We want a robot that walks the round with our mail carriers. It carries the parcels, follows the carrier at 6 km/h, and drives alone to the parcel store and back at up to 8 km/h. Carriers are walking too far with too much weight, and half of that is going back for more. Plan on 20 robots a year.

It has to take 150 kg in eight separately locked lockers. At least four of them must take a box of 320 x 300 x 240 mm; the rest can be for letters and packets. Keep it under 300 kg empty, 1.9 m long and 1.4 m high, so the carrier can see over it, and never wider than 1.3 m while it drives. It should turn round in a 6 m street in one go. Our pavements are bad: I want 70 mm clear under the body at all times, and all four corners on the ground when one wheel goes over a 50 mm bump. It must climb a 12 degree ramp fully loaded, and stay parked there with the power off.

A shift is 8 hours outdoors, rain included, on one charge. Our chargers are 48 V, and I'd like the average draw at 250 W. It must stop before it touches anyone standing in its way, and the carrier needs a stop within reach from behind. If it dies on the street, one person must be able to free it and push it aside. People ahead should be able to read what it's about to do, and the carrier needs to see its status from behind.

# The design

**What the round asks**

At the brief's limits the robot weighs 300 + 150 = 450 kg, or 1.1 kN a wheel. On 12 degrees the slope pulls with 450 x 9.81 x sin 12° = 918 N, and rolling adds about 65 N. Eight hours at 250 W are 2.0 kWh. At 20 a year, any process that needs a steel mould is out.

**Design decisions**

1. **Steered front wheels, driven rear wheels.** Skid steering would save the linkage. With this wheelbase of 820 and track of 830, turning on the spot at a grip of 0.7 needs 0.7 x 4,414 N x 0.41 m = 1,270 N m about the middle, which is about 770 N m at the wheels. The ramp needs only 983 N x 0.2515 m = 247 N m. Steering lets the ramp size the drive.

2. **One motor and a differential.** Two direct hub motors would each have to give 124 N m at under 100 rpm. Instead, one 48 V, 1.5 kW motor gives 4.8 N m x 30 x 0.9 = 130 N m continuously and 300 peak. That covers the ramp for a while, and about 6 degrees all day. At 100 rpm the 503 mm tyres run 9.5 km/h.

3. **A rear axle on one ball.** Two fixed hinges would twist the frame whenever the axle rolled. The swing arm hangs on one ball joint, and a Panhard rod holds it sideways. It rolls 3.3 degrees each way, or 48 mm across the track. The front wishbones add about as much.

4. **Springs and arms.** All four coil-overs are alike: 64 N/mm, with 16 mm of stroke each way. The lower wishbones are 9.53 mm S355 plate. At the damper's foot, 1.1 kN x 80 mm on a section of about 1,270 mm³ gives 70 MPa.

5. **Steering that can't go over centre.** The arm's ball lies 26 mm inward of the kingpin and 91 behind it. At full lock the inner tie rod still has a lever of 49 mm and the outer one 94. If each wheel takes 50 N m to turn at rest, the rack needs about 1.55 kN. It gives 1.0 kN continuously and 2.5 peak. The price is that the outer wheel steers a little more than true Ackermann.

6. **Brakes that close without power.** A 16 N m spring brake on the motor shaft is strong, but it acts through the differential, so one rear wheel on ice would free the other. Each front hub therefore has a 220 mm disc. A 25 mm piston at 50 bar gives 2,454 N x 2 x 0.35 x 0.097 m = 167 N m, so the pair hold 1,325 N. At 35 bar they would hold 930, barely more than the ramp's 918, and a 30 mm piston would overhang the disc. A key-locked lever in the tail lifts all brakes by cable. Its contacts keep the drive dead until it is parked again.

7. **A steel frame.** It is 38.1 x 2 square tube in S235, welded, because lugs and trays can go wherever a load arrives. One of the harder-worked spots is where a rear damper pushes on the deck rail, 176 mm behind its post: 1.1 kN x 250/160 x 0.176 m = 303 N m, or 95 MPa on 3,180 mm³. That is at rest: the fatigue of the welds here and on the wishbones has yet to be worked out.

8. **The lockers are a module of their own.** Built into the chassis, they would bury battery and wiring. As a welded aluminium box, 1,230 x 650 mm, they are held by six M8 screws and connected by five plugs. Steel sheet of the same thickness would weigh nearly three times as much, high up. Each side has two tall lockers and two small ones. The rear openings, the narrower tall ones, are 333 x 408 mm.

9. **Doors on hidden rods.** Each turns on a 6.35 mm stainless rod, and a collar that only the open door lays bare keeps the rod in. The seals are squeezed by about 30%. Friction stays stop the tall doors at 105 degrees. Keys in the rear wall draw the bolts if power fails.

10. **A thermoformed skin.** The white body is 3 mm ASA, split into two sides, nose and tail. In the sun an end panel grows 548 x 0.00009 x 40 K = 2 mm, half at each edge, and the side shell grows toward it, so the seams are 2 mm. Each screw that holds a panel to the frame's standoffs clamps a steel bush and no plastic.

11. **Seeing and stopping.** A safety lidar in the nose guards 1.8 m at full speed, 1 m when following and 0.2 m at a creep. It stands on a frame arm and is levelled by three rods, so the skin can't tilt it. A 16-beam lidar on the roof, cameras and a tag reader do the navigation. Two stop buttons and a monitor face the carrier; an LED panel faces forward.

12. **Power and wiring.** A 48 V, 50 Ah lithium iron phosphate pack holds 2.4 kWh and lies low between the axles. Two contactors cut the drives while the computer stays on. Cables run in two lanes through the bulkheads' windows and round the battery. Each front brake hose has 380 mm hanging free for lock and droop.

**How it is made**

- Frame and swing arm: tube sawn and drilled, plate and sheet laser cut and folded, welded in a jig and powder coated. Suspension bores are finished after welding.
- Locker: 6063 tube and 5052 sheet, welded and powder coated.
- Stub axles and hubs turned; knuckles milled from C45.
- Skin formed over male tools and routed, so no panel has undercuts.
- Pedestal, control box, its lid and the contact guards printed.
- Foam seals and gaskets laser cut.
- Bought: transaxle, steering gear, dampers, wheels, brake hydraulics, battery, locks, drives and sensors.

**Order of assembly**

1. Weld and coat the frame; set its rivet nuts and seals.
2. Fit the front corners between the bulkheads, then steering gear and tie rods.
3. Lift in the rear axle with its swing arm.
4. Fit electrics, battery and harness; close the belly; bleed the brakes.
5. Hang sides, nose, tail and deck.
6. Bolt down the locker and plug it in; hang the doors, then fit front wall and roof.
7. Fit release handle, tail lid and wheels; set the toe, level the lidar and test.

In service, two screws open the tail over fuses and contactors, and floor hatches reach the battery's fuses and the drives.

**Check against the brief**

- 150 kg in eight lockers: met with the parcels spread over them. All 150 kg in the two rear lockers would press the rear dampers about 12 mm into bump, onto their rubbers, so a load limit for each locker must be worked out and marked.
- Box of 320 x 300 x 240 in four lockers: met, but it must be lifted over the stay, above which 352 mm are clear under the lock. The small openings are only 139 or 163 mm wide and 171 high, or 155 under the lock.
- Length and height: met, 1,678 of 1,900 and 1,266 of 1,400 mm.
- Width: met with the doors shut, about 1.17 of 1.3 m at full lock, where the front tyres stand out of the body. An open middle door makes it 0.82 + 0.50 = 1.32 m, so the door switches must stop the drive; that interlock isn't in the model yet.
- Empty mass: 250 kg estimated, and a part-by-part tally comes nearer 270, of 300 allowed. Met on paper; to be weighed.
- 6 and 8 km/h: met, 9.5 km/h uncapped. Following and finding the way are to be tested with the software.
- Turning in 6 m: met, about 5 m wall to wall. The drive stops at about 28 and 23 degrees of lock.
- 70 mm clearance: met with the body level, 105 mm at rest and about 81 at full bump. In a full dive, with the front in full bump and the rear in full droop, an edge at 105 would bring the nose down to about 63. So the body's lower edge before the front wheels and behind the rear ones is cut at 130 mm. That leaves 130 - 24 - 19 = 87 mm under the nose, and 117 - 24 - 13 = 80 under the front of the belly pan. The pan's front lies 210 mm before the axle and sinks more than the tyres squash, so its 10 mm to spare allow the front tyres 10 x 820/1,030 = 8 mm: to be measured in a laden dive. In full roll a side's edge comes down to 105 - 24 x 474/415 = 78, which allows the tyres 7 mm: to be measured too.
- 50 mm bump: the travel is there; to be tested laden. At 450 kg the front springs stand about 5 mm into bump, and the rubber meets at 8.
- 12 degree ramp: met at peak torque, 247 of 300 N m. How long the motor bears it is to be tested.
- Parking there: met on four gripping tyres, to be tested with one rear wheel on ice. One rear wheel on ice would take the motor's brake away, so the front discs are strong enough alone, 1,325 against 918 N. Nose uphill the tyres set the limit: with the weight 0.55 m up and midway between the axles, the front ones carry 4,414 x cos 12° / 2 - 918 x 0.55/0.82 = 1,543 N, and at a grip of 0.7 hold 1,080 N.
- 8 hours at 250 W: 2.4 kWh against 2.0. The draw is to be tested. Rated loads of about 175 W and 65 N x 1.67 m/s = 108 W of rolling already pass 250, so a power budget for a real round has to come first.
- 48 V chargers: the pack and its socket are for 48 V, but whether your chargers' end voltage and plug suit them is still to be asked.
- Rain: to be tested.
- Stopping for people: to be tested ahead, missed in reverse. With all brakes I expect 1.5 to 1.8 m from 9.5 km/h on dry ground, as the rear wheels lighten, and that can take the whole 1.8 m field; the front discs alone would need more. So the safety relay stops the robot above 8 km/h, for at most 1.8 x 8/9.5 = 1.5 m, and the drive is set just below that; the speed for wet or falling ground, and the 1 m field, have to be settled by laden braking tests. No safety lidar looks backward, so reverse is held to 0.3 m/s. The tail still needs one. Its place has to be worked out, with a clear view past the release handle and a lid that still lifts off, and so has a relay with more inputs.
- Stop within reach and brake release: met, with two buttons 1.0 m up and 0.2 m in from the tail's end, and 43 N at the lever's grip.
- Message and status: a 480 x 160 mm LED area faces forward and a 10 inch monitor backward; their legibility in sunlight is to be tested.
- Pushing a dead robot aside: to be tested, as its wheels still turn the gearbox and motor.
- 20 a year: met, without steel moulds.
- Battery change: open. It means hoisting the locker off, and we don't know yet whether your workshop can.

**Open points**

- The tail lidar and the door interlock aren't yet in the model that follows.
- They hold up the release.

design.py (build123d, millimetres) builds the pieces and their assembly, and ends with product, the parts list, where each made piece names the folder of its shop programs. Its other words: bodies: what moves as one, the first standing still; joins: how the copies of a body hold; joints: a tree, each at 0 in the pose drawn; stops: copies that meet at the end of a range; loops: pins that close a linkage; couples: gears, screws, belts and cables; rolls: how it runs on the floor; springs: their two ends; cables: drawn only; order: each copy with the way it comes from, and how far; show: about six seconds of the product at work; along: threaded on before the wire is fixed; bends: pressed aside as the other moves; carries: the load of its use; yearly: how many are made in a year; spec: the ratings, loads, sizes and flows of such a product; drives: what moves each axis; tools: tool points with their payload; unit: two parts of one bought reducer or screw; tolerances: datums, sizes and fits that matter, by piece. Part 1 of 5:

FILE: design.py
"""Carrier-following postal robot: a steered chassis with eight parcel lockers. It drives toward -y; +x is its left."""

import functools
import math

from build123d import *


# ---- Running gear
WHEELBASE, TRACK = 820, 830
TYRE_D, TYRE_W, RIM_D, RIM_W = 503, 165, 304, 127  # 165/60 R12 on a 12 x 5J rim
WHEEL_OFFSET, WHEEL_PCD, SPIGOT_D, WHEEL_SEAT = 35, 100, 60, 13  # 4 x 100 wheel face, ET35
SPOKES = 5
STEERED = 10
AXLE_Y, AXLE_Z = WHEELBASE / 2, TYRE_D / 2
HUB_FACE_X = TRACK / 2 + WHEEL_OFFSET

# ---- Body. A row: height, half width at the waist and over the wheels, half length, corner radius across and along
SKIN = [(90, 469, 470, 702, 172, 62), (150, 483, 487, 743, 188, 114), (205, 491, 496, 779, 194, 152), (265, 495, 501, 804, 197, 180),
        (335, 496, 503, 824, 197, 192), (395, 492, 503, 822, 197, 192), (437, 487, 502, 809, 194, 194), (467, 481, 499, 778, 188, 202),
        (496, 469, 496, 732, 180, 212), (521, 443, 492, 690, 174, 216), (543, 407, 481, 651, 162, 202), (559, 376, 448, 621, 136, 174),
        (569, 345, 362, 594, 70, 130)]
STATIONS = [0, 0.15, 0.27, 0.4, 0.53, 0.67, 0.8, 1, 1.5, 2, 2.12, 2.25, 2.37, 2.5, 2.62, 2.75, 2.87, 3, 3.1, 3.3, 3.65, 4]
WAIST = (110, 330)  # between these the waist swells into the fenders
TAPER, CROWN, NOSE_FLAT = 3, 8, 300  # the fenders draw in toward the ends, and the ends are bowed
SHELL, TRIM, BOND, DECK_GAP, LAP = 3, 2.6, 0.2, 0.4, 22  # white wall, dark wall, glue line, play under the deck cover, overlap
SILL_Z, END_SILL_Z, SHELL_TOP = 105, 130, 565  # the lower edge is higher before the front wheels and behind the rear ones, for a full dive
EDGE_FROM, EDGE_STEPS, EDGE_R, EDGE_Z = 306, [(338, 558), (362, 536), (379, 508), (394, 475)], 50, 595  # the shells' top edge is cut back square in steps (x, half length) under the deck cover
SEAM_X, SEAM_GAP = 275, 2  # the white body is split into sides and end panels for thermoforming, with room to grow in the sun
ARCH_R, ARCH_Z, LINER_W, LINER_T = 282, 264, 55, 3
FRONT_LINER = [(0, 52), (160, 52), (280, 42), (500, 14), (750, 14), (830, 28), (1200, 28)]  # run from the inner sill, width: 10 clear of a tyre at full lock and bump
DECK_EDGE = [(440, 175), (400, 280), (400, 520), (352, 616), (278, 780)]
FASCIA_X, FASCIA_TOP, FASCIA_LEAN, FASCIA_CORNER = (352, 270), 333, 28, 22
FASCIA_SCREW, LAP_HOLE, LAP_WASHER = (305, 160), 8.5, 2  # low under each end, through a wide hole in the lap on a side shell
PANEL_TOP = 480
END_SCREW, END_CAMERA_Z = (95, 358), 410
SIDE_SCREW_Y, SIDE_SCREW_Z, SIDE_CAMERA_Z = 50, (365, 485), 420
LIMITER_FLANGE, LIMITER_BARREL, LIMITER_BORE, LIMITER_HOLE = (18, 1.5), (8, 3.6), 5.3, 8.2  # a panel's screw clamps a steel bush, and no plastic
LID_Y, LID_SCREW, LID_TAB = 586, (163, 508), 30  # the deck cover's tail is a lid of its own over fuses and contactors; its tongue lies under the locker
HATCH, HATCH_AT, HATCH_LAP, HATCH_T = (190, 270), (135, 15), 22, 2.66  # in the floor of each middle locker, over the battery's fuses and beside the drives
CAMERA_HOLE, SONAR_HOLE, SONAR_AT = 22.5, 19, (225, 375)  # rear sonars
PEDESTAL_Y, PEDESTAL_Z, PEDESTAL_D, PEDESTAL_BORE, PEDESTAL_BACK, PEDESTAL_PCD, PEDESTAL_WIRE = -726, 522, (142, 160), 136, 22, 80, 20
STRIP_W, STRIP_T, STRIP_HOLE = 6, 2, 4  # light strips
CORNER_STRIP_Z, CORNER_STRIP_X, SIDE_STRIP_Z, SIDE_STRIP_L = 360, 300, 330, 150
FRAME_TOP = SKIN[-1][0] + DECK_GAP
DECK_Z = FRAME_TOP + TRIM

# ---- Frame
TUBE, TUBE_WALL, TUBE_R, VENT = 38.1, 2, 3, 4
FLOOR_Z = 120
FLOOR_TOP, RAIL_Z = FLOOR_Z + TUBE, FRAME_TOP - TUBE
RAIL_X, KEEL_X, POST_Y, END_Y, MID_Y = 275, 55, 110, 521, 200
FRAME_END, FLOOR_HALF, HANGER_X = END_Y + TUBE / 2, 315, 80
KEEL_NUT_Y = (-510, -260)
TRAY_T, TRAY_R, TRAY_Z, TRAY_HALF, STANDOFF = 2.28, 2.3, 320, 175, 12
BUMPER_HALF, BUMPER_END, OUTRIGGER_END = 200, 800, 786
BUMPER_Z = TRAY_Z - TRAY_T - TUBE  # its underside, which lies on the outriggers
LIDAR_ARM, LIDAR_ARM_T, LIDAR_ARM_Z, LEVEL_ROD = (136, 216, 36), 3.04, 462, 80
SIDE_FLOOR_Z, SIDE_HALF = 325, 114
SPLASH_T, SPLASH_Z, SPLASH_GAP = 1.52, (305, 350, 400, 440, 470, 495, 515, 532, 547, 560), 2
TRAY_BACK, BAY_PANEL_Z, BAY_DECK_Z = 40, (320, 360, 395, 420, 440, 460, 484), (484, 515, 545, 560, 568)  # walls shut the end trays off from the wheels; their edges follow panel and deck
FIREWALL_LEG, NOSE_SIDE_SCREWS = 21, {"tray": [(580, 333), (770, 333)], "firewall": [(528, 390), (528, 505)]}
LEAD_HOLE, LEAD_AT = 8, {"nose": [(700, 360)], "tail": [(665, 434), (700, 434)]}  # for the leads of light strips and sonars
SEAL_SLOT, SEAL_Z, SEAL_X = (24, 114), 462, {"nose": (-92, 92), "tail": (-140, 0, 140)}  # the harness passes the walls in split seals
FENDER_Y, FENDER_Z, FENDER_PLATE, FENDER_PAD, RIB_Y, RIB_Z = 390, (563, 555.6), (38, 140, 3.04), (3, 1), 55, (537, 566)  # a bracket bears each fender's ledge, 12 above a tyre at full bump; its pad's thickness and squeeze
PAN_T, RIVET_NUT_HEAD = 1.9, 1.5
DECK_SHIM = TRIM - RIVET_NUT_HEAD
BATTERY, BATTERY_Y, STRAP_Y, STRAP_BOLT_X = (380, 280, 230), -18, 55, 214
BATTERY_Z = FLOOR_TOP + TRAY_T
PAD, PAD_T, PAD_SQUEEZE = 30, 6, 1.8
BATTERY_POSTS, POST_RISE = {"plus": (-130, 110), "charge": (-70, 110), "minus": (-10, 110), "data": (50, 110)}, 16
FUSED_POSTS, FUSE_LUG, FUSE = {"plus": "Fuse holder", "charge": "Charge fuse"}, 3, (28, 28, 24)

# ---- Suspension and steering
KINGPIN_X, PIVOT_X, BALL_RISE, BALL_STUD, BALL_SEAT = 345, 110, 92, 28, 30
WISHBONE_L, WISHBONE_T, WISHBONE_HALF = KINGPIN_X - PIVOT_X, 9.53, 60
SLEEVE_D, SLEEVE_BORE, WISHBONE_SLEEVE, BUSH_FLANGE = 22.225, 14, 132, 1
PIVOT_SHIM = 1.5  # picked from 0.5 to 2.5 on assembly, to leave a wishbone 0.4 of play between the welded bulkheads
LINK_SLEEVE_D, LINK_BORE, LINK_SLEEVE, AXLE_BALL_W = 28.575, 22, 44, 50.2
BULKHEAD_T, BULKHEAD_GAP, PIVOT_HOLE = 6.35, 137.4, 12.2
EYE_SLEEVE, SLEEVE_FOOT, FORK_PLAY, FORK_HOLES = 20, 1.2, 0.1, (10.5, 12.5)  # a fork is welded on a gauge, and its bolt draws it tight on the ball's sleeve
LUG_T, LUG_RISE, LUG_GAP, PIVOT_GAP = 4.76, 25, EYE_SLEEVE + FORK_PLAY, AXLE_BALL_W + FORK_PLAY
DAMPER_L, DAMPER_STROKE, SPRING_SEAT = 265, 16, 45
EYE_BALL, EYE_W, BUMP_RUBBER = 18, 14, 24
SPRING_D, SPRING_WIRE, SPRING_COILS, SPRING_FREE = 62, 9, 7, 192
SPRING_L = DAMPER_L - 2 * SPRING_SEAT
DAMPER_FOOT, TOWER_X = 155, 170  # along the lower wishbone; from the robot's middle
FOOT_EYE = AXLE_Z - BALL_RISE + WISHBONE_T / 2 + LUG_RISE
TOWER_EYE = FOOT_EYE + math.sqrt(DAMPER_L ** 2 - (PIVOT_X + DAMPER_FOOT - TOWER_X) ** 2)
KNUCKLE_T, KNUCKLE_W, ARM_T, ARM_SCREW, ARM_DOWEL, DOWEL_DEPTH = 36, 84, 7.94, 32, 17, 12
KNUCKLE_Z = (BALL_STUD - BALL_RISE, BALL_RISE - BALL_STUD - ARM_T)
ARM_TIP = (26, 91)  # inward and rearward of the kingpin, for Ackermann steering that keeps arm and tie rod well short of dead centre at full lock
STUB_D, STUB_COLLAR, STUB_THREAD, AXLE_NUT, AXLE_WASHER = 25, 34, 20, 20, 4  # a hardened washer as wide as the collar lies under each nut
BEARING_D, BEARING_W, BEARING_AT, BEARING_PRESS = 52, 37, 58, 0.04  # wheel bearing 25 x 52 x 37 in a P7 seat
HUB_D, HUB_FLANGE, HUB_BARREL, CIRCLIP_D, CIRCLIP_GROOVE = 130, 12, 72, 55, 2.15  # DIN 472 groove for a 52 bore
DISC_D, DISC_T, DISC_SPIGOT = 220, 4.76, 76
CALIPER, CALIPER_SCREW, BRACKET_SCREW = ((84, 124), (-35, 35), (50, 108)), (96, 22), (30, 16)  # ahead of the axle, above it, out from the kingpin
RACK_Y, RACK_HALF, RACK_TRAVEL, RACK_END, RACK_FEET, SERVO_RATIO = -310, 160, 39, 24, (48, 28), 50
RACK_NECK, BOOT_FROM, BOOT_CUFF, BOOT_D, BOOT_WALL, BOOT_FOLDS = 28, 60, 8, 41, 1.6, 13  # bellows from the housing's necks to collars on the bar, which are its stops
PINION_D, RACK_SPARE = 27, 2  # the pinion and its sensor turn 331 degrees from stop to stop; the drive halts so far short of each
TIE_STUD, TIE_SHANK, TIE_ROD_L, TIE_THREAD = 20, 35, 120, 40  # a turnbuckle: a sixth of a turn sets a wheel's toe by 0.3 degrees, and it locks anywhere
TIE_Z = AXLE_Z + KNUCKLE_Z[1] - TIE_STUD
RACK_Z = TIE_Z + TIE_STUD + RACK_END / 2
PINION_BACK = 11.2 + PINION_D / 2
SWING_Y, LINK_Y, LATERAL_Y, REAR_DAMPER_Y, SADDLE, SADDLE_T, SADDLE_BOLT = 160, (190, 545), 215, 320, 33, 13, 42
BOLT_SLEEVE = (9, 15.875)
PIVOT_TUBE_Y, AXLE_ROLL = (140, LATERAL_Y - TUBE / 2), 3.3
PANHARD_L, PANHARD_SHANK = 250, 50
SWING_Z = AXLE_Z - SADDLE - TUBE / 2
GEAR_LEAN, LAY_AT, MOTOR_AT, STAGES = 26, 87, 157, (5.5, 5.45)  # the gear train rises forward of the axle
LEVER_AT, LEVER_L, RELEASE_PULL = 34, 105, 18  # the motor brake's release lever, and the stroke of its cable
RELEASE_PIN, RELEASE_CAM, RELEASE_SWING, HANDLE_L, HANDLE_GRIP = 26, (20, 26), 90, 175, (22, 100)  # the hand lever in the tail: 430 N over 18 mm are 43 N at its grip

# ---- Locker
LOCKER_L, LOCKER_W, LOCKER_Y, ROOF_Z = 1230, 650, 8, 1066
WALL_T, FLOOR_T, JAMB_T, THIN_T, THIN_R = 1.9, 4.76, 3.04, 1.52, 1.6
BAR, BAR_WALL, END_POST, MID_POST, MID_RAIL = 25.4, 1.6, 12.7, 31.75, 38.1
SMALL_BAY, MIDDLE_BAY = 228, 524
LOCKER_BOLT_Y = (-500, -60, 500)
CAVITY = 60  # room for boards and cables behind the front wall
LOCKER_HALF = LOCKER_L / 2 - WALL_T
FRONT_Y, REAR_Y = LOCKER_Y - LOCKER_HALF, LOCKER_Y + LOCKER_HALF
LOCKER_FLOOR, CEILING = DECK_Z + FLOOR_T, ROOF_Z - WALL_T
BAY_Z = (LOCKER_FLOOR + BAR, CEILING - BAR)
BAY_H, BAY_MID = BAY_Z[1] - BAY_Z[0], sum(BAY_Z) / 2
SMALL_H = (BAY_H - MID_RAIL) / 2
MID_POST_Y = (FRONT_Y + END_POST + SMALL_BAY + MID_POST / 2, FRONT_Y + END_POST + SMALL_BAY + MIDDLE_BAY + 1.5 * MID_POST)
REAR_BAY = REAR_Y - END_POST - MID_POST_Y[1] - MID_POST / 2
SMALL_Y = FRONT_Y + END_POST + SMALL_BAY / 2
BAYS = {"upper": ("Small", SMALL_Y, BAY_Z[1] - SMALL_H / 2, SMALL_BAY, SMALL_H),  # door, middle in y and z, width, height
        "lower": ("Small", SMALL_Y, BAY_Z[0] + SMALL_H / 2, SMALL_BAY, SMALL_H),
        "middle": ("Middle", sum(MID_POST_Y) / 2, BAY_MID, MIDDLE_BAY, BAY_H),
        "rear": ("Rear", REAR_Y - END_POST - REAR_BAY / 2, BAY_MID, REAR_BAY, BAY_H)}
JAMB_X = LOCKER_W / 2 - BAR
INNER_X = JAMB_X - JAMB_T
DOOR_DEPTH, DOOR_GAP, DOOR_LIFT = 17.2, 4, (2.5, 3.5)
DOOR_SWING, SMALL_SWING = 105, 108  # a tall door stops on its stay, a small one on its post
DOOR_LINER, LINER_SHORT = 2.66, 26  # a liner closes the door, and leaves its hinge rod free
DOOR_BACK = DOOR_DEPTH + DOOR_LINER
HINGE_IN, HINGE_DEPTH, HINGE_D, DOOR_BUSH = 14.5, 10.5, 6.35, 7.938
HINGE_BOSS, BUSH_L, ROD_COLLAR = (12.7, 8), 9.5, (15.9, 7)  # a boss backs each bush, and a collar inside the shut door keeps the rod from being drawn
ROD_HOLE = HINGE_D + 0.25
DOOR_SHIM, DOOR_SPRING = (lift - BUSH_FLANGE for lift in DOOR_LIFT)  # a shim, picked to suit, sets a door's height; a wave spring above it takes up the rest and keeps the door where it is left
STAY_POST_D, STAY_WASHER = 20, 1.6
STAYED = {"middle": ("Stay", 195, 175), "rear": ("Short stay", 140, 120)}  # the large doors' friction stays, and how far their ends lie from the hinge: 150 N on the open door is 730 N in a stay
STAY_RISE, STAY_W, STAY_T, STAY_PIN, STAY_EYE = 26, 16, 2.28, 6, 16
STAY_SHOULDERS = (4, 8)  # of the screws on the post and in the track
PULL, PULL_AT = (30, 98), (41, 77)  # cut-out; its middle from the opening's upper left corner
SEAL_W, SEAL_T, SEAL_IN = 8, 8, {"lock": 5, "hinge": 29, "rail": 3}  # from the edges of the opening
JAMB_LIP, HINGE_LIP = 14, 38
LOCK, LOCK_DROP, LOCK_SCREW, LOCK_THROW, KEEPER_DROP = (56, 42, 28), 20, (19, 15), 10, 24.5
LAMP_D, WIRE_X, WIRE_Z, WIRE_HOLE, ROOF_HOLE = 8, 250, (1040, BAY_Z[0] + SMALL_H), 22, 25  # cable holes
WALL_SCREWS = [(12, LOCKER_FLOOR + BAR / 2), (160, LOCKER_FLOOR + BAR / 2), (288, LOCKER_FLOOR + BAR / 2), (288, CEILING - BAR / 2), (JAMB_X + BAR / 2, BAY_MID)]
SEAM_STRIP, ANTENNA_STUD, ANTENNA_HOLE, RIVET_HOLE = 24, 10, 17, 6
ANTENNAS = [("White", -155, 11), ("White", -78, 7), ("Black", 78, -20), ("Black", 155, 12)]  # place and lean
DISPLAY, DISPLAY_Z, MODULE, MODULE_BOSS, DISPLAY_WIRE = (584, 200, 45), 818, 160, 62.5, (30, -35)
WINDOW_T, DISPLAY_RIM, DISPLAY_LAND, TAPE_T, WEEP = 3, 4, 16, 2, (3, 260)  # the window lies on a ring of foam tape, which takes its 0.55 of growth at each end as 27% shear
DISPLAY_DEEP = DISPLAY[2] - WINDOW_T - TAPE_T - THIN_T
MODULE_SCREWS = [(m * MODULE + a * MODULE_BOSS, b * MODULE_BOSS) for m in (-1, 0, 1) for a in (-1, 1) for b in (-1, 1)]
STOP_AT, STOP_HOLE = (190, 1005), 22.3  # 22 mm stop buttons on the rear wall
KEY_X, GUARD_X, GUARD, GUARD_SCREWS = 254, (144, 278), (60, 56), (156, 222)  # a key for each side's locks, and the guard behind key and button
TRUNK_Y, DECK_SOCKETS = -562, {"power": 0, "ethernet": -60, "video": 60, "depth": 105, "stereo": 150}
SOCKET_SLOT, SOCKET_GASKET, SOCKET_Z = 32, (6, 6), DECK_Z - 4.4  # the sockets stand on the frame, and are plugged from above; their gasket is squeezed 27%
DECK_WINDOW = (500, 350)
DRAINS = [(s * 230, y) for s in (-1, 1) for y in (-575, -400, -250, 400)]

# ---- Roof
MAST_AT, MAST_H, MAST_FOOT, MAST_PCD, LIDAR_PLATE, LIDAR_DOWELS = (0, -356), 123, 69, 56, (102, 4.76), 89
DEPTH_AT, POST_H, STEREO_AT = (-35, -556), 52, (-75, -588)
INTERFACE_AT, GNSS_AT, ROOF_GROMMET = (25, -120), (-45, 105), (70, -562)
ENTRY_R, ENTRY_HOLES = 7, (3, 3, 4, 4, 4, 4, 4, 4)  # where the leads pass the roof
TRIPOD_D, TRIPOD_PITCH, TRIPOD_DEPTH, MAST_DOWEL = 6.35, 1.27, 7, 8.5  # 1/4-20 UNC, in the lidar and the depth camera
STAND_AT, STAND, STAND_LEAN, MONITOR_VESA = (-130, 318), (240, 152, 70), 18, 100
LAPTOP_AT = (158, 415)

# ---- Electrics. A unit: its tray, place and turn on it, body size, fixing holes
CONTROL_BOX, BOX_WALL, CONTROL_BOARD, BOARD_RISE = (132, 104, 36), 3, (104, 76), 11
LOCK_BOARD, LOCK_BOARD_AT, BOARD_T, BOARD_INSET = (120, 70), (0, 830), 1.6, 5
LIP_TOP, LIP_HALF, CHARGE_AT, ISOLATOR_AT, RELEASE_AT, ISOLATOR_EARS = 385, 165, (-48, 362), (38, 362), (-142, 362), 32
UNITS = {"Computer": ("nose", [(0, 640, 0)], (230, 160, 72), (123, 60)),
         "Inertial unit": ("nose", [(120, 752, 0)], (40, 40, 22), (28, 0)),
         "Ethernet switch": ("nose", [(-108, 752, 0)], (90, 50, 28), (53, 0)),
         "Converter 24 V": ("tail", [(-100, 600, 0)], (100, 70, 30), (58, 0)),
         "Converter 12 V": ("tail", [(-100, 685, 0)], (100, 70, 30), (58, 0)),
         "Contactor": ("tail", [(18, 590, 0), (18, 660, 0)], (54, 54, 62), (35, 0)),
         "Brake unit": ("tail", [(120, 627, 90)], (130, 70, 90), (73, 22)),
         "Branch fuses": ("tail", [(-105, 752, 0)], (70, 36, 26), (43, 0)),
         "Safety relay": ("tail", [(116, 735, 0)], (76, 46, 56), (46, 0)),
         "Traction drive": ("right", [(385, 0, 90)], (150, 120, 58), (83, 45)),
         "Steering drive": ("left", [(385, -70, 0)], (110, 66, 34), (63, 0)),
         "Control box": ("left", [(388, 45, 0)], CONTROL_BOX, (74, 38)),
         "Router": ("cavity", [(0, 950, 0)], (130, 70, 26), (73, 0)),
         "Locker fuses": ("cavity", [(-150, 700, 0)], (100, 60, 26), (58, 0)),
         "Display controller": ("cavity", [(150, 700, 0)], (100, 60, 20), (58, 0))}
EAR_T, STUD_RISE, STUD_PITCH = 4, 10, 26
BOX_PORTS, COMB, PLUG_ROW = (-42, -30, -18, -6, 6, 18, 30, 42), (96, 10), -22  # the leads, the window for their seal, and the plugs behind it
GASKET_T, GASKET_SQUEEZE = 2, 0.6
BUZZER_AT = (-38, 15)
LOCK_PLUGS, SUPPLY_PLUG = (43, {"upper": -7, "lower": -21, "middle": 7, "rear": 21}), (0, -27)

TAP_DRILL = {5: 4.2, 8: 6.8, 12: 10.2}
X, Y, Z = Vector(1, 0, 0), Vector(0, 1, 0), Vector(0, 0, 1)
CUT, BASE, TOP = Mode.SUBTRACT, (Align.CENTER, Align.CENTER, Align.MIN), (Align.CENTER, Align.CENTER, Align.MAX)


# ================================================================ Features that many pieces share

def block(x, y, z, mode=Mode.ADD):
    """A box between the limits x, y and z."""
    with Locations((sum(x) / 2, sum(y) / 2, sum(z) / 2)):
        Box(*(abs(b - a) for a, b in (x, y, z)), mode=mode)


def rod(d, start, way, length, mode=Mode.ADD):
    add(Solid.make_cylinder(d / 2, length, Plane(start, z_dir=way)), mode=mode)


def hole(d, start, way, length):
    rod(d, start, way, length, CUT)


def blind_hole(d, start, way, depth):
    """A drilled hole that ends in the drill's point."""
    add(Plane(start, z_dir=way) * lathe([(0, 0), (d / 2, 0), (d / 2, depth), (0, depth + 0.3 * d)]), mode=CUT)


def lathe(profile):
    """The solid that a closed profile of (radius, z) sweeps about z."""
    return Solid.revolve(Face(Wire.make_polygon([(r, 0, z) for r, z in profile])), 360, Axis.Z)


def hexagon(flats, z0, z1):
    with BuildSketch(Plane.XY.offset(z0)) as section:
        RegularPolygon(flats / 2, 6, major_radius=False)
    return Solid.extrude(section.sketch.face(), (0, 0, z1 - z0))


def teardrop(r0, r1, length):
    """Two circles, length apart along x, with their common tangents."""
    s = (r0 - r1) / length
    c = math.sqrt(1 - s * s)
    with BuildSketch() as outline:
        with BuildLine():
            ThreePointArc((r0 * s, r0 * c), (-r0, 0), (r0 * s, -r0 * c))
            Line((r0 * s, -r0 * c), (length + r1 * s, -r1 * c))
            ThreePointArc((length + r1 * s, -r1 * c), (length + r1, 0), (length + r1 * s, r1 * c))
            Line((length + r1 * s, r1 * c), (r0 * s, r0 * c))
        make_face()
    return outline.sketch


def folded(line, t, r):
    """The section of a bent sheet: one face follows the line, the metal lies to its left, and the bends have the inner radius r."""
    points = [Vector(*p) for p in line]
    ways = [(b - a).normalized() for a, b in zip(points, points[1:])]
    lefts = [Z.cross(w) for w in ways]
    other = [p + (a + b) * (t / (1 + a.dot(b))) for p, a, b in zip(points, lefts[:1] + lefts, lefts + lefts[-1:])]
    with BuildSketch() as section:
        add(Face(Wire.make_polygon(points + other[::-1])))
        for p, q, a, b in zip(points[1:], other[1:], ways, ways[1:]):
            outer, inner = (p, q) if a.cross(b).Z > 0 else (q, p)
            fillet(section.vertices().sort_by_distance(inner)[0], r)
            fillet(section.vertices().sort_by_distance(outer)[0], r + t)
    return section.sketch


def pan(width, height, depth):
    """A thin sheet on z = 0 with its four edges folded up, open at the corners."""
    with BuildPart() as part:
        for plane, across, along in ((Plane.XZ, width, height), (Plane.YZ, height, width)):
            section = folded([(-across / 2, depth), (-across / 2, 0), (across / 2, 0), (across / 2, depth)], THIN_T, THIN_R)
            extrude(plane * section, amount=along / 2 - THIN_T - THIN_R, both=True)
    return part.part


def tube(length, holes=(), size=(TUBE, TUBE), wall=TUBE_WALL, r=TUBE_R):
    """A box tube about its middle along z. A hole: its diameter, where it enters, its way in, and whether it passes both walls."""
    with BuildPart() as part:
        with BuildSketch():
            for inset, mode in ((0, Mode.ADD), (wall, CUT)):
                if r:
                    RectangleRounded(size[0] - 2 * inset, size[1] - 2 * inset, r - inset, mode=mode)
                else:
                    Rectangle(size[0] - 2 * inset, size[1] - 2 * inset, mode=mode)
        extrude(amount=length / 2, both=True)
        for d, at, way, through in holes:
            across = abs(way.X) * size[0] + abs(way.Y) * size[1]
            hole(d, Vector(at) - way * across / 2, way, across if through else wall + 1)
    return part.part


def spot(at, z=Z, x=None):
    """A place: its origin, and the ways of its z and x."""
    return Location(Plane(at, x_dir=x, z_dir=z))


def point(place, x=0, y=0, z=0):
    return (place * Pos(x, y, z)).position


def polar(radius, degrees):
    return radius * math.cos(math.radians(degrees)), radius * math.sin(math.radians(degrees))


def solve(miss, low, high):
    """The value between low and high at which miss is nought."""
    for _ in range(40):
        middle = (low + high) / 2
        low, high = (low, middle) if miss(low) * miss(middle) <= 0 else (middle, high)
    return middle


def corners(x, y):
    return [(a * x, b * y) for a in (-1, 1) for b in ((-1, 1) if y else (0,))]


def board_holes(size):
    return corners(size[0] / 2 - BOARD_INSET, size[1] / 2 - BOARD_INSET)


def unit_holes(tray):
    """Where the units on a tray are screwed down."""
    return [tuple(point(Pos(x, y) * Rot(0, 0, turn), a, b))[:2] for on, places, _, ears in UNITS.values() if on == tray for x, y, turn in places for a, b in corners(*ears)]


# ================================================================ Body

def skin_row(t):
    """The sizes of the body's section, running smoothly close to the rows of SKIN as t runs through their numbers."""
    k = min(max(int(t), 0), len(SKIN) - 2)
    f, a, b = t - k, SKIN[k], SKIN[k + 1]
    before = SKIN[k - 1] if k else [2 * p - q for p, q in zip(a, b)]
    after = SKIN[k + 2] if k + 2 < len(SKIN) else [2 * q - p for p, q in zip(a, b)]
    weights = ((1 - f) ** 3, 3 * f ** 3 - 6 * f * f + 4, 3 * f * (1 + f - f * f) + 1, f ** 3)
    return [sum(w * v for w, v in zip(weights, column)) / 6 for column in zip(before, a, b, after)]


def skin_point(t, s):
    """A point on the left rear quarter. s is 0 at the waist, 1 at the axle, 2 to 3 round the corner, 4 in the middle of the end."""
    z, waist, wide, long, rx, ry = skin_row(t)
    lean, bow = math.radians(TAPER), 2 * CROWN / NOSE_FLAT
    y1 = long - CROWN - ry * (1 - math.sin(lean))
    x1 = wide - (y1 - AXLE_Y) * math.tan(lean)
    if s <= 1:
        f = min(max((s * AXLE_Y - WAIST[0]) / (WAIST[1] - WAIST[0]), 0), 1)
        return Vector(waist + (wide - waist) * f * f * (3 - 2 * f), s * AXLE_Y, z)
    if s <= 2:
        return Vector(wide + (x1 - wide) * (s - 1), AXLE_Y + (y1 - AXLE_Y) * (s - 1), z)
    if s <= 3:
        a = lean + (math.pi / 2 - lean - bow) * (s - 2)
        return Vector(x1 + rx * (math.cos(a) - math.cos(lean)), y1 + ry * (math.sin(a) - math.sin(lean)), z)
    end = skin_point(t, 3)
    return Vector(end.X * (4 - s), end.Y + CROWN * (1 - (4 - s) ** 2), z)


def skin_normal(t, s, step=0.02):
    return (skin_point(t, s + step) - skin_point(t, s - step)).cross(skin_point(t + step, s) - skin_point(t - step, s)).normalized()


@functools.cache
def on_skin(z, x=None, y=None):
    """The place on the tail at x, or on the left side at y; its z points outward."""
    t = solve(lambda t: skin_row(t)[0] - z, 0, len(SKIN) - 1)
    s = solve(lambda s: skin_point(t, s).X - abs(x), 2, 4.01) if y is None else solve(lambda s: skin_point(t, s).Y - abs(y), -0.01, 3)
    at, normal = (Vector(math.copysign(v.X, x or 1), math.copysign(v.Y, y or 1), v.Z) for v in (skin_point(t, s), skin_normal(t, s)))
    return spot(at, normal, Z.cross(normal))


@functools.cache
def skin(depth, levels=21):
    """The solid body, depth under its white outer face."""
    steps = [(skin_point(7, b) - skin_point(7, a)).length for a, b in zip(STATIONS, STATIONS[1:])]
    steps = (steps + steps[::-1]) * 2
    run, sections = [sum(steps[:k]) for k in range(len(steps) + 1)], []
    for level in range(levels + 1):
        t = level * (len(SKIN) - 1) / levels
        normals = [skin_normal(t, s) for s in STATIONS]
        drop = depth * max(n.Z for n in normals) if level < levels else depth
        quarter = [skin_point(t, s) - Z * drop - Vector(n.X, n.Y) * ((depth - drop * n.Z) / (1 - n.Z ** 2)) for s, n in zip(STATIONS, normals)]
        half = quarter + [Vector(-p.X, p.Y, p.Z) for p in quarter[-2:0:-1]]
        sections.append(Wire([Edge.make_spline(half + [Vector(-p.X, -p.Y, p.Z) for p in half], periodic=True, parameters=run)]))
    return Solid.make_loft(sections)


def side_holes():
    laps = [(LAP_HOLE, at) for at in (fascia_screw(1), Rot(0, 0, 180) * fascia_screw(-1))]
    leads = [(STRIP_HOLE, at) for at in (side_strip_lead(), corner_strip_lead(1), Rot(0, 0, 180) * corner_strip_lead(-1))]  # under the strips
    return [(LIMITER_HOLE, on_skin(z, y=s * SIDE_SCREW_Y)) for z in SIDE_SCREW_Z for s in (-1, 1)] + [(CAMERA_HOLE, on_skin(SIDE_CAMERA_Z, y=0))] + laps + leads


def side_strip_lead():
    return on_skin(SIDE_STRIP_Z, y=0)


def corner_strip_lead(side):
    return on_skin(CORNER_STRIP_Z, x=side * (CORNER_STRIP_X + 10))


def fascia_screw(side):
    return on_skin(FASCIA_SCREW[1], x=side * FASCIA_SCREW[0])


def make_side_shell():
    with BuildPart() as shell:
        with BuildSketch(Plane.YZ.offset(SEAM_X + SEAM_GAP / 2)):
            with Locations((0, (SILL_Z + SHELL_TOP) / 2)):
                Rectangle(1700, SHELL_TOP - SILL_Z)
            with Locations((-AXLE_Y, 0), (AXLE_Y, 0)):
                SlotCenterToCenter(2 * ARCH_Z, 2 * ARCH_R, rotation=90, mode=CUT)
            with Locations((-AXLE_Y - ARCH_R, SILL_Z), (AXLE_Y + ARCH_R, SILL_Z)):
                Rectangle(2 * ARCH_R, 2 * (END_SILL_Z - SILL_Z), mode=CUT)
        extrude(amount=300)
        add(skin(0), mode=Mode.INTERSECT)
        add(skin(SHELL), mode=CUT)
        for x, half in EDGE_STEPS:
            with BuildSketch(Plane.YZ.offset(x)):
                with Locations((0, EDGE_Z)):
                    SlotCenterToCenter(2 * half, 2 * EDGE_R)
            extrude(amount=EDGE_FROM - x, mode=CUT)
        add([at * Solid.make_cylinder(d / 2, 12, Plane.XY.offset(-8)) for d, at in side_holes()], mode=CUT)
    return shell.part


def end_holes(tail):
    """Diameter and place of the holes in an end panel."""
    holes = [(LIMITER_HOLE, end_screw(s)) for s in (-1, 1)] + [(CAMERA_HOLE, on_skin(END_CAMERA_Z, x=0))]
    if tail:
        holes += [(SONAR_HOLE, on_skin(SONAR_AT[1], x=s * SONAR_AT[0])) for s in (-1, 1)]
        holes += [(d, spot(on_skin(z, x=x).position, Y)) for d, (x, z) in ((38, CHARGE_AT), (25, ISOLATOR_AT), (38, RELEASE_AT))]
    return holes


def end_screw(side):
    return spot(on_skin(END_SCREW[1], x=side * END_SCREW[0]).position, Y)


LIMITER_L = LIMITER_FLANGE[1] + LIMITER_BARREL[1]
LIMITER = [(LIMITER_BARREL[0] / 2, 0), (LIMITER_BARREL[0] / 2, -LIMITER_BARREL[1]), (LIMITER_FLANGE[0] / 2, -LIMITER_BARREL[1]), (LIMITER_FLANGE[0] / 2, -LIMITER_L)]
BEDDED = Pos(0, 0, 0.15)  # a flat seat on the curved skin
STANDOFF_FOOT = BEDDED * Pos(0, 0, -LIMITER_L - STANDOFF)


def make_compression_limiter():
    """The screw's head bears on z = 0. Its flange is bonded behind the panel and stands on the standoff."""
    with BuildPart() as limiter:
        add(lathe([(LIMITER_BORE / 2, 0), *LIMITER, (LIMITER_BORE / 2, -LIMITER_L)]))
    return limiter.part


@functools.cache
def end_band():
    with BuildPart() as band:
        block((SEAM_GAP / 2 - SEAM_X, SEAM_X - SEAM_GAP / 2), (650, 900), (FASCIA_TOP - LAP, PANEL_TOP))
        add(skin(0), mode=Mode.INTERSECT)
        add(skin(SHELL), mode=CUT)
    return band.part


def end_panel(tail):
    with BuildPart() as panel:
        add(end_band())
        add([at * Solid.make_cylinder(d / 2, 12, Plane.XY.offset(-8)) for d, at in end_holes(tail)], mode=CUT)
    return panel.part


def make_nose_panel():
    return end_panel(False)


def make_tail_panel():
    return end_panel(True)


def fascia_plane():
    """The fascia's chord plane, leaning under the body; its side edges are square to it."""
    lean = math.radians(FASCIA_LEAN)
    return Plane(on_skin(SILL_Z, x=0).position, x_dir=-X, z_dir=(0, math.cos(lean), -math.sin(lean)))


def fascia_edge():
    """The lower and the upper end of a side edge, in that plane."""
    return [(x, fascia_plane().to_local_coords(on_skin(z, x=x).position).Y) for x, z in zip(FASCIA_X, (SILL_Z, FASCIA_TOP))]


def fascia_outline():
    low, high = (Vector(*end) for end in fascia_edge())
    way = (high - low).normalized()
    low, high = low - way * 30, high + way * 2
    with BuildSketch() as outline:
        Polygon(low, high, (-high.X, high.Y), (-low.X, low.Y), align=None)
        fillet(outline.vertices().group_by(Axis.Y)[-1], FASCIA_CORNER)
    return outline.sketch


def make_fascia():
    with BuildPart() as fascia:
        extrude(fascia_plane() * fascia_outline(), amount=60, both=True)
        block((2 * FASCIA_CORNER - FASCIA_X[1], FASCIA_X[1] - 2 * FASCIA_CORNER), (700, 900), (FASCIA_TOP - 20, FASCIA_TOP))
        block((-400, 400), (600, 900), (END_SILL_Z, FASCIA_TOP), Mode.INTERSECT)
        add(skin(-BOND - TRIM), mode=Mode.INTERSECT)
        add(skin(-BOND), mode=CUT)
        add([fascia_screw(s) * Solid.make_cylinder(2.75, 8, Plane.XY.offset(-2)) for s in (-1, 1)], mode=CUT)
    return fascia.part


PEDESTAL_SCREWS = [polar(PEDESTAL_PCD / 2, 90 + 120 * k) for k in range(3)]


def deck_outline(way):
    """The deck's plan before or behind the lid's seam."""
    half = [(x, -y) for x, y in DECK_EDGE[::-1]] + DECK_EDGE
    with BuildSketch() as outline:
        Polygon(*half, *[(-x, y) for x, y in half[::-1]], align=None)
        fillet(outline.vertices(), 30)
        with Locations((0, LID_Y + way * (1000 + SEAM_GAP / 2))):
            Rectangle(2000, 2000, mode=Mode.INTERSECT)
    return outline.sketch


def deck_plan():
    with BuildSketch() as plan:
        add(deck_outline(-1))
        with Locations(*[(s * RAIL_X, LOCKER_Y + y) for s in (-1, 1) for y in LOCKER_BOLT_Y]):
            Circle(9, mode=CUT)  # clear the rivet nuts
        add(socket_slot(SOCKET_GASKET[0] + 1), mode=CUT)
        RectangleRounded(*DECK_WINDOW, 10, mode=CUT)  # under both hatches; the battery lifts out through it
        with Locations(*DRAINS):
            Circle(8, mode=CUT)
        with Locations((0, PEDESTAL_Y)):
            Circle(PEDESTAL_BORE / 2, mode=CUT)  # the nose lidar sinks into the slope, and the cover lifts off over it
        fillet([v for v in plan.vertices() if abs(v.X) < PEDESTAL_BORE / 2 and v.Y < 1 - DECK_EDGE[-1][1]], 2)
    return plan.sketch


def socket_slot(margin=0):
    """Round the row of sockets that stand up through the deck into the locker."""
    first, last = min(DECK_SOCKETS.values()), max(DECK_SOCKETS.values())
    with BuildSketch() as slot:
        SlotCenterPoint(((first + last) / 2, TRUNK_Y), (last, TRUNK_Y), SOCKET_SLOT + 2 * margin)
    return slot.sketch


def deck_shell(plan, holes=()):
    with BuildPart() as deck:
        extrude(Plane.XY.offset(430) * plan, amount=200)
        add(skin(-DECK_GAP - TRIM), mode=Mode.INTERSECT)
        add(skin(-DECK_GAP), mode=CUT)
        for d, at in holes:
            add(at * Solid.make_cylinder(d / 2, 12, Plane.XY.offset(-8)), mode=CUT)
    return deck.part


def make_deck_cover():
    return deck_shell(deck_plan())


def lid_screw(side):
    """On the lid's outer face, square to its slope."""
    at = on_skin(LID_SCREW[1], x=side * LID_SCREW[0])
    normal = at.z_axis.direction
    return spot(at.position, (0, normal.Y, normal.Z), X) * Pos(0, 0, DECK_GAP + SHELL)


def lid_holes():
    return [(LIMITER_HOLE, lid_screw(s)) for s in (-1, 1)]


def make_tail_lid():
    """Two screws free it; drawn back from under the locker, it lifts off, and so frees the tail panel."""
    return deck_shell(deck_outline(1), lid_holes())


@functools.cache
def arch_edge():
    """Points along the rear left arch: run from the inner sill, centre and outward way in (y, z), and the skin's x there."""
    leg, outer, middle = ARCH_Z - SILL_Z, ARCH_Z - END_SILL_Z, ARCH_R - (BOND + LINER_T) / 2
    points = [(leg * k / 4, Vector(0, AXLE_Y, SILL_Z + leg * k / 4), -Y) for k in range(4)]
    points += [(leg + middle * math.pi * k / 18, Vector(0, AXLE_Y, ARCH_Z), Vector(0, *polar(1, 180 - 10 * k))) for k in range(19)]
    points += [(leg + middle * math.pi + outer * k / 6, Vector(0, AXLE_Y, ARCH_Z - outer * k / 6), Y) for k in range(1, 7)]
    return [(run, centre, way, on_skin((centre + way * ARCH_R).Z, y=(centre + way * ARCH_R).Y).position.X) for run, centre, way in points]


def liner_width(run):
    """A front liner's width so far from the inner sill."""
    (a, before), (b, after) = next(pair for pair in zip(FRONT_LINER, FRONT_LINER[1:]) if run <= pair[1][0])
    return before + (after - before) * (run - a) / (b - a)


def arch_band(hand, radii, inward=lambda run: 0):
    """The band between two radii round an arch, so far inside the skin."""
    edges = [Edge.make_spline([Vector(x - inward(run), hand * (c + way * r).Y, (c + way * r).Z) for run, c, way, x in arch_edge()], parameters=[p[0] for p in arch_edge()]) for r in radii]
    return Solid.extrude(Face.make_surface_from_curves(*edges), -X * LINER_W)


def arch_liner(hand, front=False):
    """The return lip of a wheel arch."""
    outer, inner = ARCH_R - BOND / 2, ARCH_R - BOND / 2 - LINER_T
    with BuildPart() as liner:
        add(arch_band(hand, (outer, inner)))
        if front:
            add(arch_band(hand, (outer + 2, inner - 2), liner_width), mode=CUT)
    return liner.part


def make_arch_liner_a():
    return arch_liner(1)


def make_arch_liner_b():
    return arch_liner(-1)


def make_left_front_liner():
    return arch_liner(-1, True)


def make_right_front_liner():
    return arch_liner(1, True)


def make_corner_strip():
    """As it lies round the left rear corner, from the arch to the tail."""
    start = on_skin(CORNER_STRIP_Z, y=AXLE_Y + ARCH_R - 8).position.X
    places = [on_skin(CORNER_STRIP_Z, x=start + (CORNER_STRIP_X - start) * (k / 10) ** 1.4) for k in range(11)]
    rails = [Edge.make_spline([(*list(point(at, z=out))[:2], -STRIP_W / 2) for at in places]) for out in (BOND, BOND + STRIP_T)]
    with BuildPart() as strip:
        add(Solid.extrude(Face.make_surface_from_curves(*rails), Z * STRIP_W))
    return strip.part


def make_side_strip():
    with BuildPart() as strip:
        block((-SIDE_STRIP_L / 2, SIDE_STRIP_L / 2), (-STRIP_W / 2, STRIP_W / 2), (0, STRIP_T))
    return strip.part


def make_lidar_pedestal():
    """A collar round the nose lidar, bonded to the deck cover. It carries nothing: the lidar stands on the frame."""
    top, foot, height = PEDESTAL_D[0] / 2, PEDESTAL_D[1] / 2, 90
    with BuildPart() as pedestal:
        add(lathe([(0, -height), (foot, -height), (top, 0), (0, 0)]))
        add(Pos(0, -PEDESTAL_Y, -PEDESTAL_Z) * skin(-DECK_GAP - TRIM - BOND), mode=CUT)
        hem = max((e for e in pedestal.edges() if (e @ 0.5).Z < -10 and e.geom_type == GeomType.BSPLINE), key=lambda e: Vector(*list(e @ 0.5)[:2]).length)
        points = [hem @ 0 - (hem % 0) * 16, *hem.positions([n / 24 for n in range(25)]), hem @ 1 + (hem % 1) * 16]
        rails = [Edge.make_spline([Vector(p.X * k, p.Y * k, p.Z + 1) for p in points]) for k in (0.85, 1.1)]
        add(Solid.extrude(Face.make_surface_from_curves(*rails), -Z * 10), mode=CUT)  # the skirt's edge is blunt
        hole(PEDESTAL_BORE, (0, 0, 0), -Z, height)
        block((-foot, foot), (PEDESTAL_BACK, foot), (-height, 0), CUT)
    return pedestal.part


# ================================================================ Frame

def vent(z=0):
    return VENT, (0, 0, z), Y, False


def make_deck_rail():
    return tube(2 * FRAME_END, [(11, (0, 0, LOCKER_Y + y), -Y, False) for y in LOCKER_BOLT_Y])


def make_deck_crossmember():
    return tube(2 * RAIL_X - TUBE, [vent()])


def make_floor_crossmember():
    return tube(2 * FLOOR_HALF)


def make_sill():
    return tube(2 * POST_Y - TUBE, [(9, (0, 0, 0), Y, False)])


KEEL_MID = (-FRAME_END - POST_Y - TUBE / 2) / 2


def make_keel_rail():
    return tube(FRAME_END - POST_Y - TUBE / 2, [(9, (0, 0, y - KEEL_MID), Y, False) for y in KEEL_NUT_Y])


def make_post():
    return tube(RAIL_Z - FLOOR_TOP, [vent(80)])


def make_hanger():
    return tube(RAIL_Z - BUMPER_Z, [vent()])


def make_nose_outrigger():
    return tube(OUTRIGGER_END - FRAME_END)


def make_tail_outrigger():
    return tube(OUTRIGGER_END - FRAME_END + TUBE)


def make_bumper_beam():
    """Lies on two outriggers, carries the tip of an end tray and takes a knock before it."""
    return tube(2 * BUMPER_HALF)


def make_lidar_arm():
    """A channel from the nose posts, on which the nose lidar is levelled by three threaded rods."""
    width, length, depth = LIDAR_ARM
    with BuildPart() as arm:
        section = folded([(width / 2, -depth), (width / 2, 0), (-width / 2, 0), (-width / 2, -depth)], LIDAR_ARM_T, LIDAR_ARM_T)
        extrude(Plane.XZ.offset(FRAME_END) * section, amount=length, dir=-Y)
        for x, y in PEDESTAL_SCREWS:
            hole(5.5, (x, PEDESTAL_Y + y, 0), -Z, LIDAR_ARM_T)
    return arm.part


def make_splash_wall():
    """Shuts a side bay off from a wheel, braces its bracket, and backs the shell when someone leans on it. Drawn flat, y up."""
    edge = [point(on_skin(z, y=SIDE_HALF), z=-SHELL - SPLASH_GAP) for z in SPLASH_Z]
    with BuildPart() as wall:
        with BuildSketch():
            Polygon((RAIL_X + TUBE / 2, edge[0].Z), *[(p.X, p.Z) for p in edge], (RAIL_X + TUBE / 2, edge[-1].Z), align=None)
        extrude(amount=SPLASH_T / 2, both=True)
    return wall.part


def fender_seat():
    """The top of a fender's plate, under the ledge of the left rear wheel; its x runs outward."""
    inner, outer = (on_skin(z, y=FENDER_Y).position for z in FENDER_Z)
    way = (outer - inner).normalized()
    return spot((inner + outer) / 2, way.cross(Y), way) * Pos(0, 0, FENDER_PAD[1] - FENDER_PAD[0] - SHELL)


def make_fender_rib():
    """From the deck rail to a fender's plate. Drawn flat, y up."""
    inner, outer = (point(fender_seat(), s * FENDER_PLATE[0] / 2, 0, -FENDER_PLATE[2]) for s in (-1, 1))
    with BuildPart() as rib:
        with BuildSketch():
            Polygon((RAIL_X + TUBE / 2, RIB_Z[0]), (outer.X, outer.Z - 2), (outer.X, outer.Z), (inner.X, inner.Z), (RAIL_X + TUBE / 2, RIB_Z[1]), align=None)
        extrude(amount=LUG_T / 2, both=True)
    return rib.part


def fender_strip(t):
    with BuildPart() as strip:
        with BuildSketch():
            RectangleRounded(*FENDER_PLATE[:2], 6)
        extrude(amount=t)
    return strip.part


def make_fender_plate():
    return fender_strip(FENDER_PLATE[2])


def make_fender_pad():
    return fender_strip(FENDER_PAD[0])


def bay_side(back):
    """The outline in (y, z) of a wall beside an end tray, which begins with the points back."""
    edge = [point(on_skin(z, x=TRAY_HALF), z=depth - SPLASH_GAP) for levels, depth in ((BAY_PANEL_Z, -SHELL), (BAY_DECK_Z, DECK_GAP)) for z in levels]
    with BuildSketch() as outline:
        Polygon((back[0][0], edge[-1].Z), *back[1:], (edge[0].Y, TRAY_Z), *[(p.Y, p.Z) for p in edge[1:]], align=None)
    return outline.sketch


def bay_openings(end):
    """In the wall across an end tray: the notch that sits on the tray's back, and the slots of the seals."""
    block((-LIP_HALF - 0.3, LIP_HALF + 0.3), (FRAME_END, FRAME_END + SPLASH_T), (TRAY_Z, TRAY_Z + TRAY_BACK), CUT)
    for x in SEAL_X[end]:
        extrude(Plane.XZ.offset(-FRAME_END) * Pos(x, SEAL_Z) * seal_outline(0), amount=-SPLASH_T, mode=CUT)


def seal_outline(margin):
    with BuildSketch() as outline:
        RectangleRounded(SEAL_SLOT[0] + 2 * margin, SEAL_SLOT[1] + 2 * margin, max(6 + margin, 1))
    return outline.sketch


def make_tail_wall():
    """Back and sides of the tail's bay in one; the lid and the tail panel close it."""
    half = TRAY_HALF + SPLASH_T
    with BuildPart() as wall:
        extrude(Plane.XY.offset(TRAY_Z) * folded([(-half, 830), (-half, FRAME_END), (half, FRAME_END), (half, 830)], SPLASH_T, THIN_R), amount=FRAME_TOP - TRAY_Z)
        extrude(Plane.YZ * bay_side([(FRAME_END, 0), (FRAME_END, TRAY_Z)]), amount=half, both=True, mode=Mode.INTERSECT)
        bay_openings("tail")
        for y, z in LEAD_AT["tail"]:
            hole(LEAD_HOLE, (-half, y, z), X, 2 * half)
    return wall.part

def make_firewall():
    """The back of the nose's bay, slotted to slide over the lidar's arm. Its legs take the screws of the sides."""
    face, leg, (width, _, depth) = FRAME_END + SPLASH_T, FRAME_END - FIREWALL_LEG, LIDAR_ARM
    with BuildPart() as wall:
        extrude(Plane.XY.offset(TRAY_Z) * folded([(TRAY_HALF, leg), (TRAY_HALF, face), (-TRAY_HALF, face), (-TRAY_HALF, leg)], SPLASH_T, THIN_R), amount=RAIL_Z - TRAY_Z)
        bay_openings("nose")
        slot = [(width / 2 + 0.3, -depth - 0.3), (width / 2 + 0.3, 0.3), (-width / 2 - 0.3, 0.3), (-width / 2 - 0.3, -depth - 0.3)]
        extrude(Plane.XZ.offset(-FRAME_END) * Pos(0, LIDAR_ARM_Z) * folded(slot, LIDAR_ARM_T + 0.6, LIDAR_ARM_T - 0.3), amount=SPLASH_T, dir=Y, mode=CUT)
        for y, z in NOSE_SIDE_SCREWS["firewall"]:
            hole(RIVET_HOLE, (-TRAY_HALF, y, z), X, 2 * TRAY_HALF)
    return wall.part


def make_nose_side():
    """Comes off by four screws, and lets the computer out through a wheel arch. Drawn flat, y up."""
    leg, top = FRAME_END - FIREWALL_LEG, RAIL_Z - 1
    with BuildPart() as side:
        with BuildSketch():
            add(bay_side([(FRAME_END + 1, 0), (FRAME_END + 1, top), (leg, top), (leg, TRAY_Z)]))
            with Locations(*[at for screws in NOSE_SIDE_SCREWS.values() for at in screws]):
                Circle(2.5, mode=CUT)
            with Locations(*LEAD_AT["nose"]):
                Circle(LEAD_HOLE / 2, mode=CUT)
        extrude(amount=THIN_T / 2, both=True)
    return side.part


def make_lid_tab():
    """Welded inside the tail's wall; it carries a standoff of the lid."""
    with BuildPart() as tab:
        with BuildSketch():
            Rectangle(2 * (TRAY_HALF - LID_SCREW[0]), LID_TAB)
            Circle(7.1 / 2, mode=CUT)
        extrude(amount=TRAY_T)
    return tab.part


def make_socket_plate():
    """Welded before the front crossmember; it carries the sockets for the locker's five plugs."""
    margin = SOCKET_SLOT / 2 + SOCKET_GASKET[0] + 1
    with BuildPart() as plate:
        block((min(DECK_SOCKETS.values()) - margin, max(DECK_SOCKETS.values()) + margin), (TRUNK_Y - margin, -FRAME_END), (0, TRAY_T))
        with Locations(*[(x, TRUNK_Y) for x in DECK_SOCKETS.values()]):
            Cylinder(STOP_HOLE / 2, TRAY_T, align=BASE, mode=CUT)
    return plate.part


def make_socket_gasket():
    with BuildPart() as gasket:
        with BuildSketch():
            add(socket_slot(SOCKET_GASKET[0]))
            add(socket_slot(), mode=CUT)
        extrude(amount=SOCKET_GASKET[1])
    return gasket.part


def make_tower_tube():
    return tube(BULKHEAD_GAP, [(VENT, (0, 0, 0), -Y, False)])


def make_bulkhead():
    """Carries the wishbone pivots, the damper towers and the steering gear. Drawn flat, y up."""
    low, notch, inner = FLOOR_Z + 18, TUBE / 2 + 0.2, RAIL_X - TUBE / 2
    half = [(KEEL_X - notch, low), (KEEL_X - notch, FLOOR_TOP), (KEEL_X + notch, FLOOR_TOP), (KEEL_X + notch, low), (135, low), (135, 365), (inner, 450), (inner, FRAME_TOP - 3)]
    with BuildPart() as plate:
        with BuildSketch() as outline:
            Polygon(*half, *[(-x, z) for x, z in half[::-1]], align=None)
            fillet([v for v in outline.vertices() if abs(abs(v.X) - 135) < 1], 18)
            with Locations((0, 455)):
                RectangleRounded(220, 140, 30, mode=CUT)
            with Locations((0, 225)):
                RectangleRounded(150, 80, 25, mode=CUT)
            with Locations(*[(x, AXLE_Z + z) for x, z in corners(PIVOT_X, BALL_RISE)]):
                Circle(PIVOT_HOLE / 2, mode=CUT)  # drilled in line through both, after welding
            with Locations(*[(x, RACK_Z + z) for x, z in corners(*RACK_FEET)]):
                Circle(4.5, mode=CUT)
            with Locations((-TOWER_X, TOWER_EYE), (TOWER_X, TOWER_EYE)):
                Circle(12, mode=CUT)  # for the key of the damper's screw
        extrude(amount=BULKHEAD_T / 2, both=True)
    return plate.part


def make_damper_lug():
    with BuildPart() as lug:
        with BuildSketch():
            add(teardrop(16, 13, LUG_RISE), rotation=90)
            split(bisect_by=Plane.XZ, keep=Keep.BOTTOM)
            with Locations((0, LUG_RISE)):
                Circle(FORK_HOLES[0] / 2, mode=CUT)
        extrude(amount=LUG_T / 2, both=True)
    return lug.part


def make_pivot_lug():
    """Drawn about the swing arm's pivot, x rearward and y up."""
    back, low, high = POST_Y + TUBE / 2 - SWING_Y, FLOOR_Z + 3 - SWING_Z, FLOOR_TOP - 3 - SWING_Z
    with BuildPart() as lug:
        with BuildSketch() as outline:
            Polygon((back, low), (back + 16, low), (18, -30), (18, 18), (-18, 18), (back + 4, high + 10), (back, high), align=None)
            fillet([v for v in outline.vertices() if v.X > -20], 14)
            Circle(FORK_HOLES[1] / 2, mode=CUT)
        extrude(amount=LUG_T / 2, both=True)
    return lug.part


def lip_y():
    """The inner face of an end tray's lip, from which standoffs reach the panel."""
    return (end_screw(1) * STANDOFF_FOOT).position.Y


def end_tray(end):
    bend, under, lip = TRAY_T + TRAY_R, TRAY_Z - TRAY_T, lip_y() + TRAY_T
    with BuildPart() as tray:
        sides = folded([(-TRAY_HALF, TRAY_Z + 22), (-TRAY_HALF, under), (TRAY_HALF, under), (TRAY_HALF, TRAY_Z + 22)], TRAY_T, TRAY_R)
        extrude(Plane.XZ.offset(-FRAME_END - bend - 3) * sides, amount=lip - FRAME_END - 2 * bend - 6, dir=Y)
        extrude(Plane.YZ * folded([(FRAME_END, TRAY_Z + TRAY_BACK), (FRAME_END, under), (FRAME_END + 40, under)], TRAY_T, TRAY_R), amount=LIP_HALF, both=True)
        extrude(Plane.YZ * folded([(lip - 40, under), (lip, under), (lip, LIP_TOP)], TRAY_T, TRAY_R), amount=LIP_HALF, both=True)
        block((-TRAY_HALF, TRAY_HALF), (lip - TRAY_T, lip), (TRAY_Z + 8, LIP_TOP))  # the lip's ears reach the bay's sides
        for x, y in unit_holes(end):
            hole(RIVET_HOLE, (x, y, TRAY_Z), -Z, TRAY_T)
        for y, z in NOSE_SIDE_SCREWS["tray"] if end == "nose" else ():
            hole(RIVET_HOLE, (-TRAY_HALF, y, z), X, 2 * TRAY_HALF)
        holes = [(7.1, s * END_SCREW[0], END_SCREW[1]) for s in (-1, 1)]
        if end == "tail":
            holes += [(STOP_HOLE, *at) for at in (CHARGE_AT, ISOLATOR_AT, RELEASE_AT)] + [(4.5, ISOLATOR_AT[0] + s * ISOLATOR_EARS, ISOLATOR_AT[1]) for s in (-1, 1)]
        for d, x, z in holes:
            hole(d, (x, lip, z), -Y, TRAY_T)
    return tray.part


def make_nose_tray():
    return end_tray("nose")


def make_tail_tray():
    return end_tray("tail")


def side_standoffs():
    """The feet of the standoffs that carry a side shell."""
    return [on_skin(z, y=s * SIDE_SCREW_Y) * STANDOFF_FOOT for z in SIDE_SCREW_Z for s in (-1, 1)]


def side_bracket(side):
    inner, under = RAIL_X + TUBE / 2, SIDE_FLOOR_Z - TRAY_T
    low, high = (foot * Pos(0, 0, TRAY_T) for foot in side_standoffs()[::2])
    wall = [point(low, y=solve(lambda v: point(low, y=v).Z - under, -200, 0)),
            point(low, y=solve(lambda v: (point(low, y=v) - high.position).dot(high.z_axis.direction), 0, 200)), point(high, y=11)]
    with BuildPart() as bracket:
        section = folded([(inner, SIDE_FLOOR_Z + 24), (inner, under), *[(p.X, p.Z) for p in wall]], TRAY_T, TRAY_R)
        extrude(Plane.XZ * section, amount=SIDE_HALF, both=True)
        for y, z in (((-26, 26), 385), ((SIDE_SCREW_Y + 24, SIDE_HALF), 385), ((-SIDE_HALF, -SIDE_SCREW_Y - 24), 385)):
            extrude(Plane(origin=low.position + low.y_axis.direction * (z - SIDE_SCREW_Z[0]), x_dir=Y, z_dir=low.y_axis.direction) * Pos(sum(y) / 2 - low.position.Y, 0) * Face.make_rect(y[1] - y[0], 120), amount=200, mode=CUT)
        for foot in side_standoffs():
            hole(7.1, foot.position, foot.z_axis.direction, TRAY_T)
        for x, y in unit_holes(side):
            hole(RIVET_HOLE, (x, y, SIDE_FLOOR_Z), -Z, TRAY_T)
    return bracket.part


def make_left_bracket():
    return side_bracket("left")


def make_right_bracket():
    return side_bracket("right")


def make_battery_tray():
    half = BATTERY[1] / 2 + TRAY_T + TRAY_R + 0.5
    with BuildPart() as tray:
        section = folded([(BATTERY_Y - half, 28), (BATTERY_Y - half, 0), (BATTERY_Y + half, 0), (BATTERY_Y + half, 28)], TRAY_T, TRAY_R)
        extrude(Plane.YZ * section, amount=STRAP_BOLT_X + 16, both=True)
        with Locations(*corners(STRAP_BOLT_X, STRAP_Y)):
            Cylinder(5.5, TRAY_T, align=BASE, mode=CUT)  # for rivet nuts
    return tray.part


STRAP_TOP = BATTERY[2] + PAD_T - PAD_SQUEEZE - RIVET_NUT_HEAD


def make_battery_pad():
    with BuildPart() as pad:
        with BuildSketch():
            Rectangle(PAD, PAD)
        extrude(amount=PAD_T)
    return pad.part


def make_battery_strap():
    side, foot, top = BATTERY[0] / 2 + 1, STRAP_BOLT_X + 14, STRAP_TOP
    with BuildPart() as strap:
        extrude(Plane.XZ * folded([(-foot, 0), (-side, 0), (-side, top), (side, top), (side, 0), (foot, 0)], TRAY_T, TRAY_R), amount=16, both=True)
        with Locations(*corners(STRAP_BOLT_X, 0)):
            Cylinder(4.5, TRAY_T, align=BASE, mode=CUT)
    return strap.part


PAN_SCREWS = [(s * KEEL_X, y) for s in (-1, 1) for y in KEEL_NUT_Y] + corners(RAIL_X, 0)
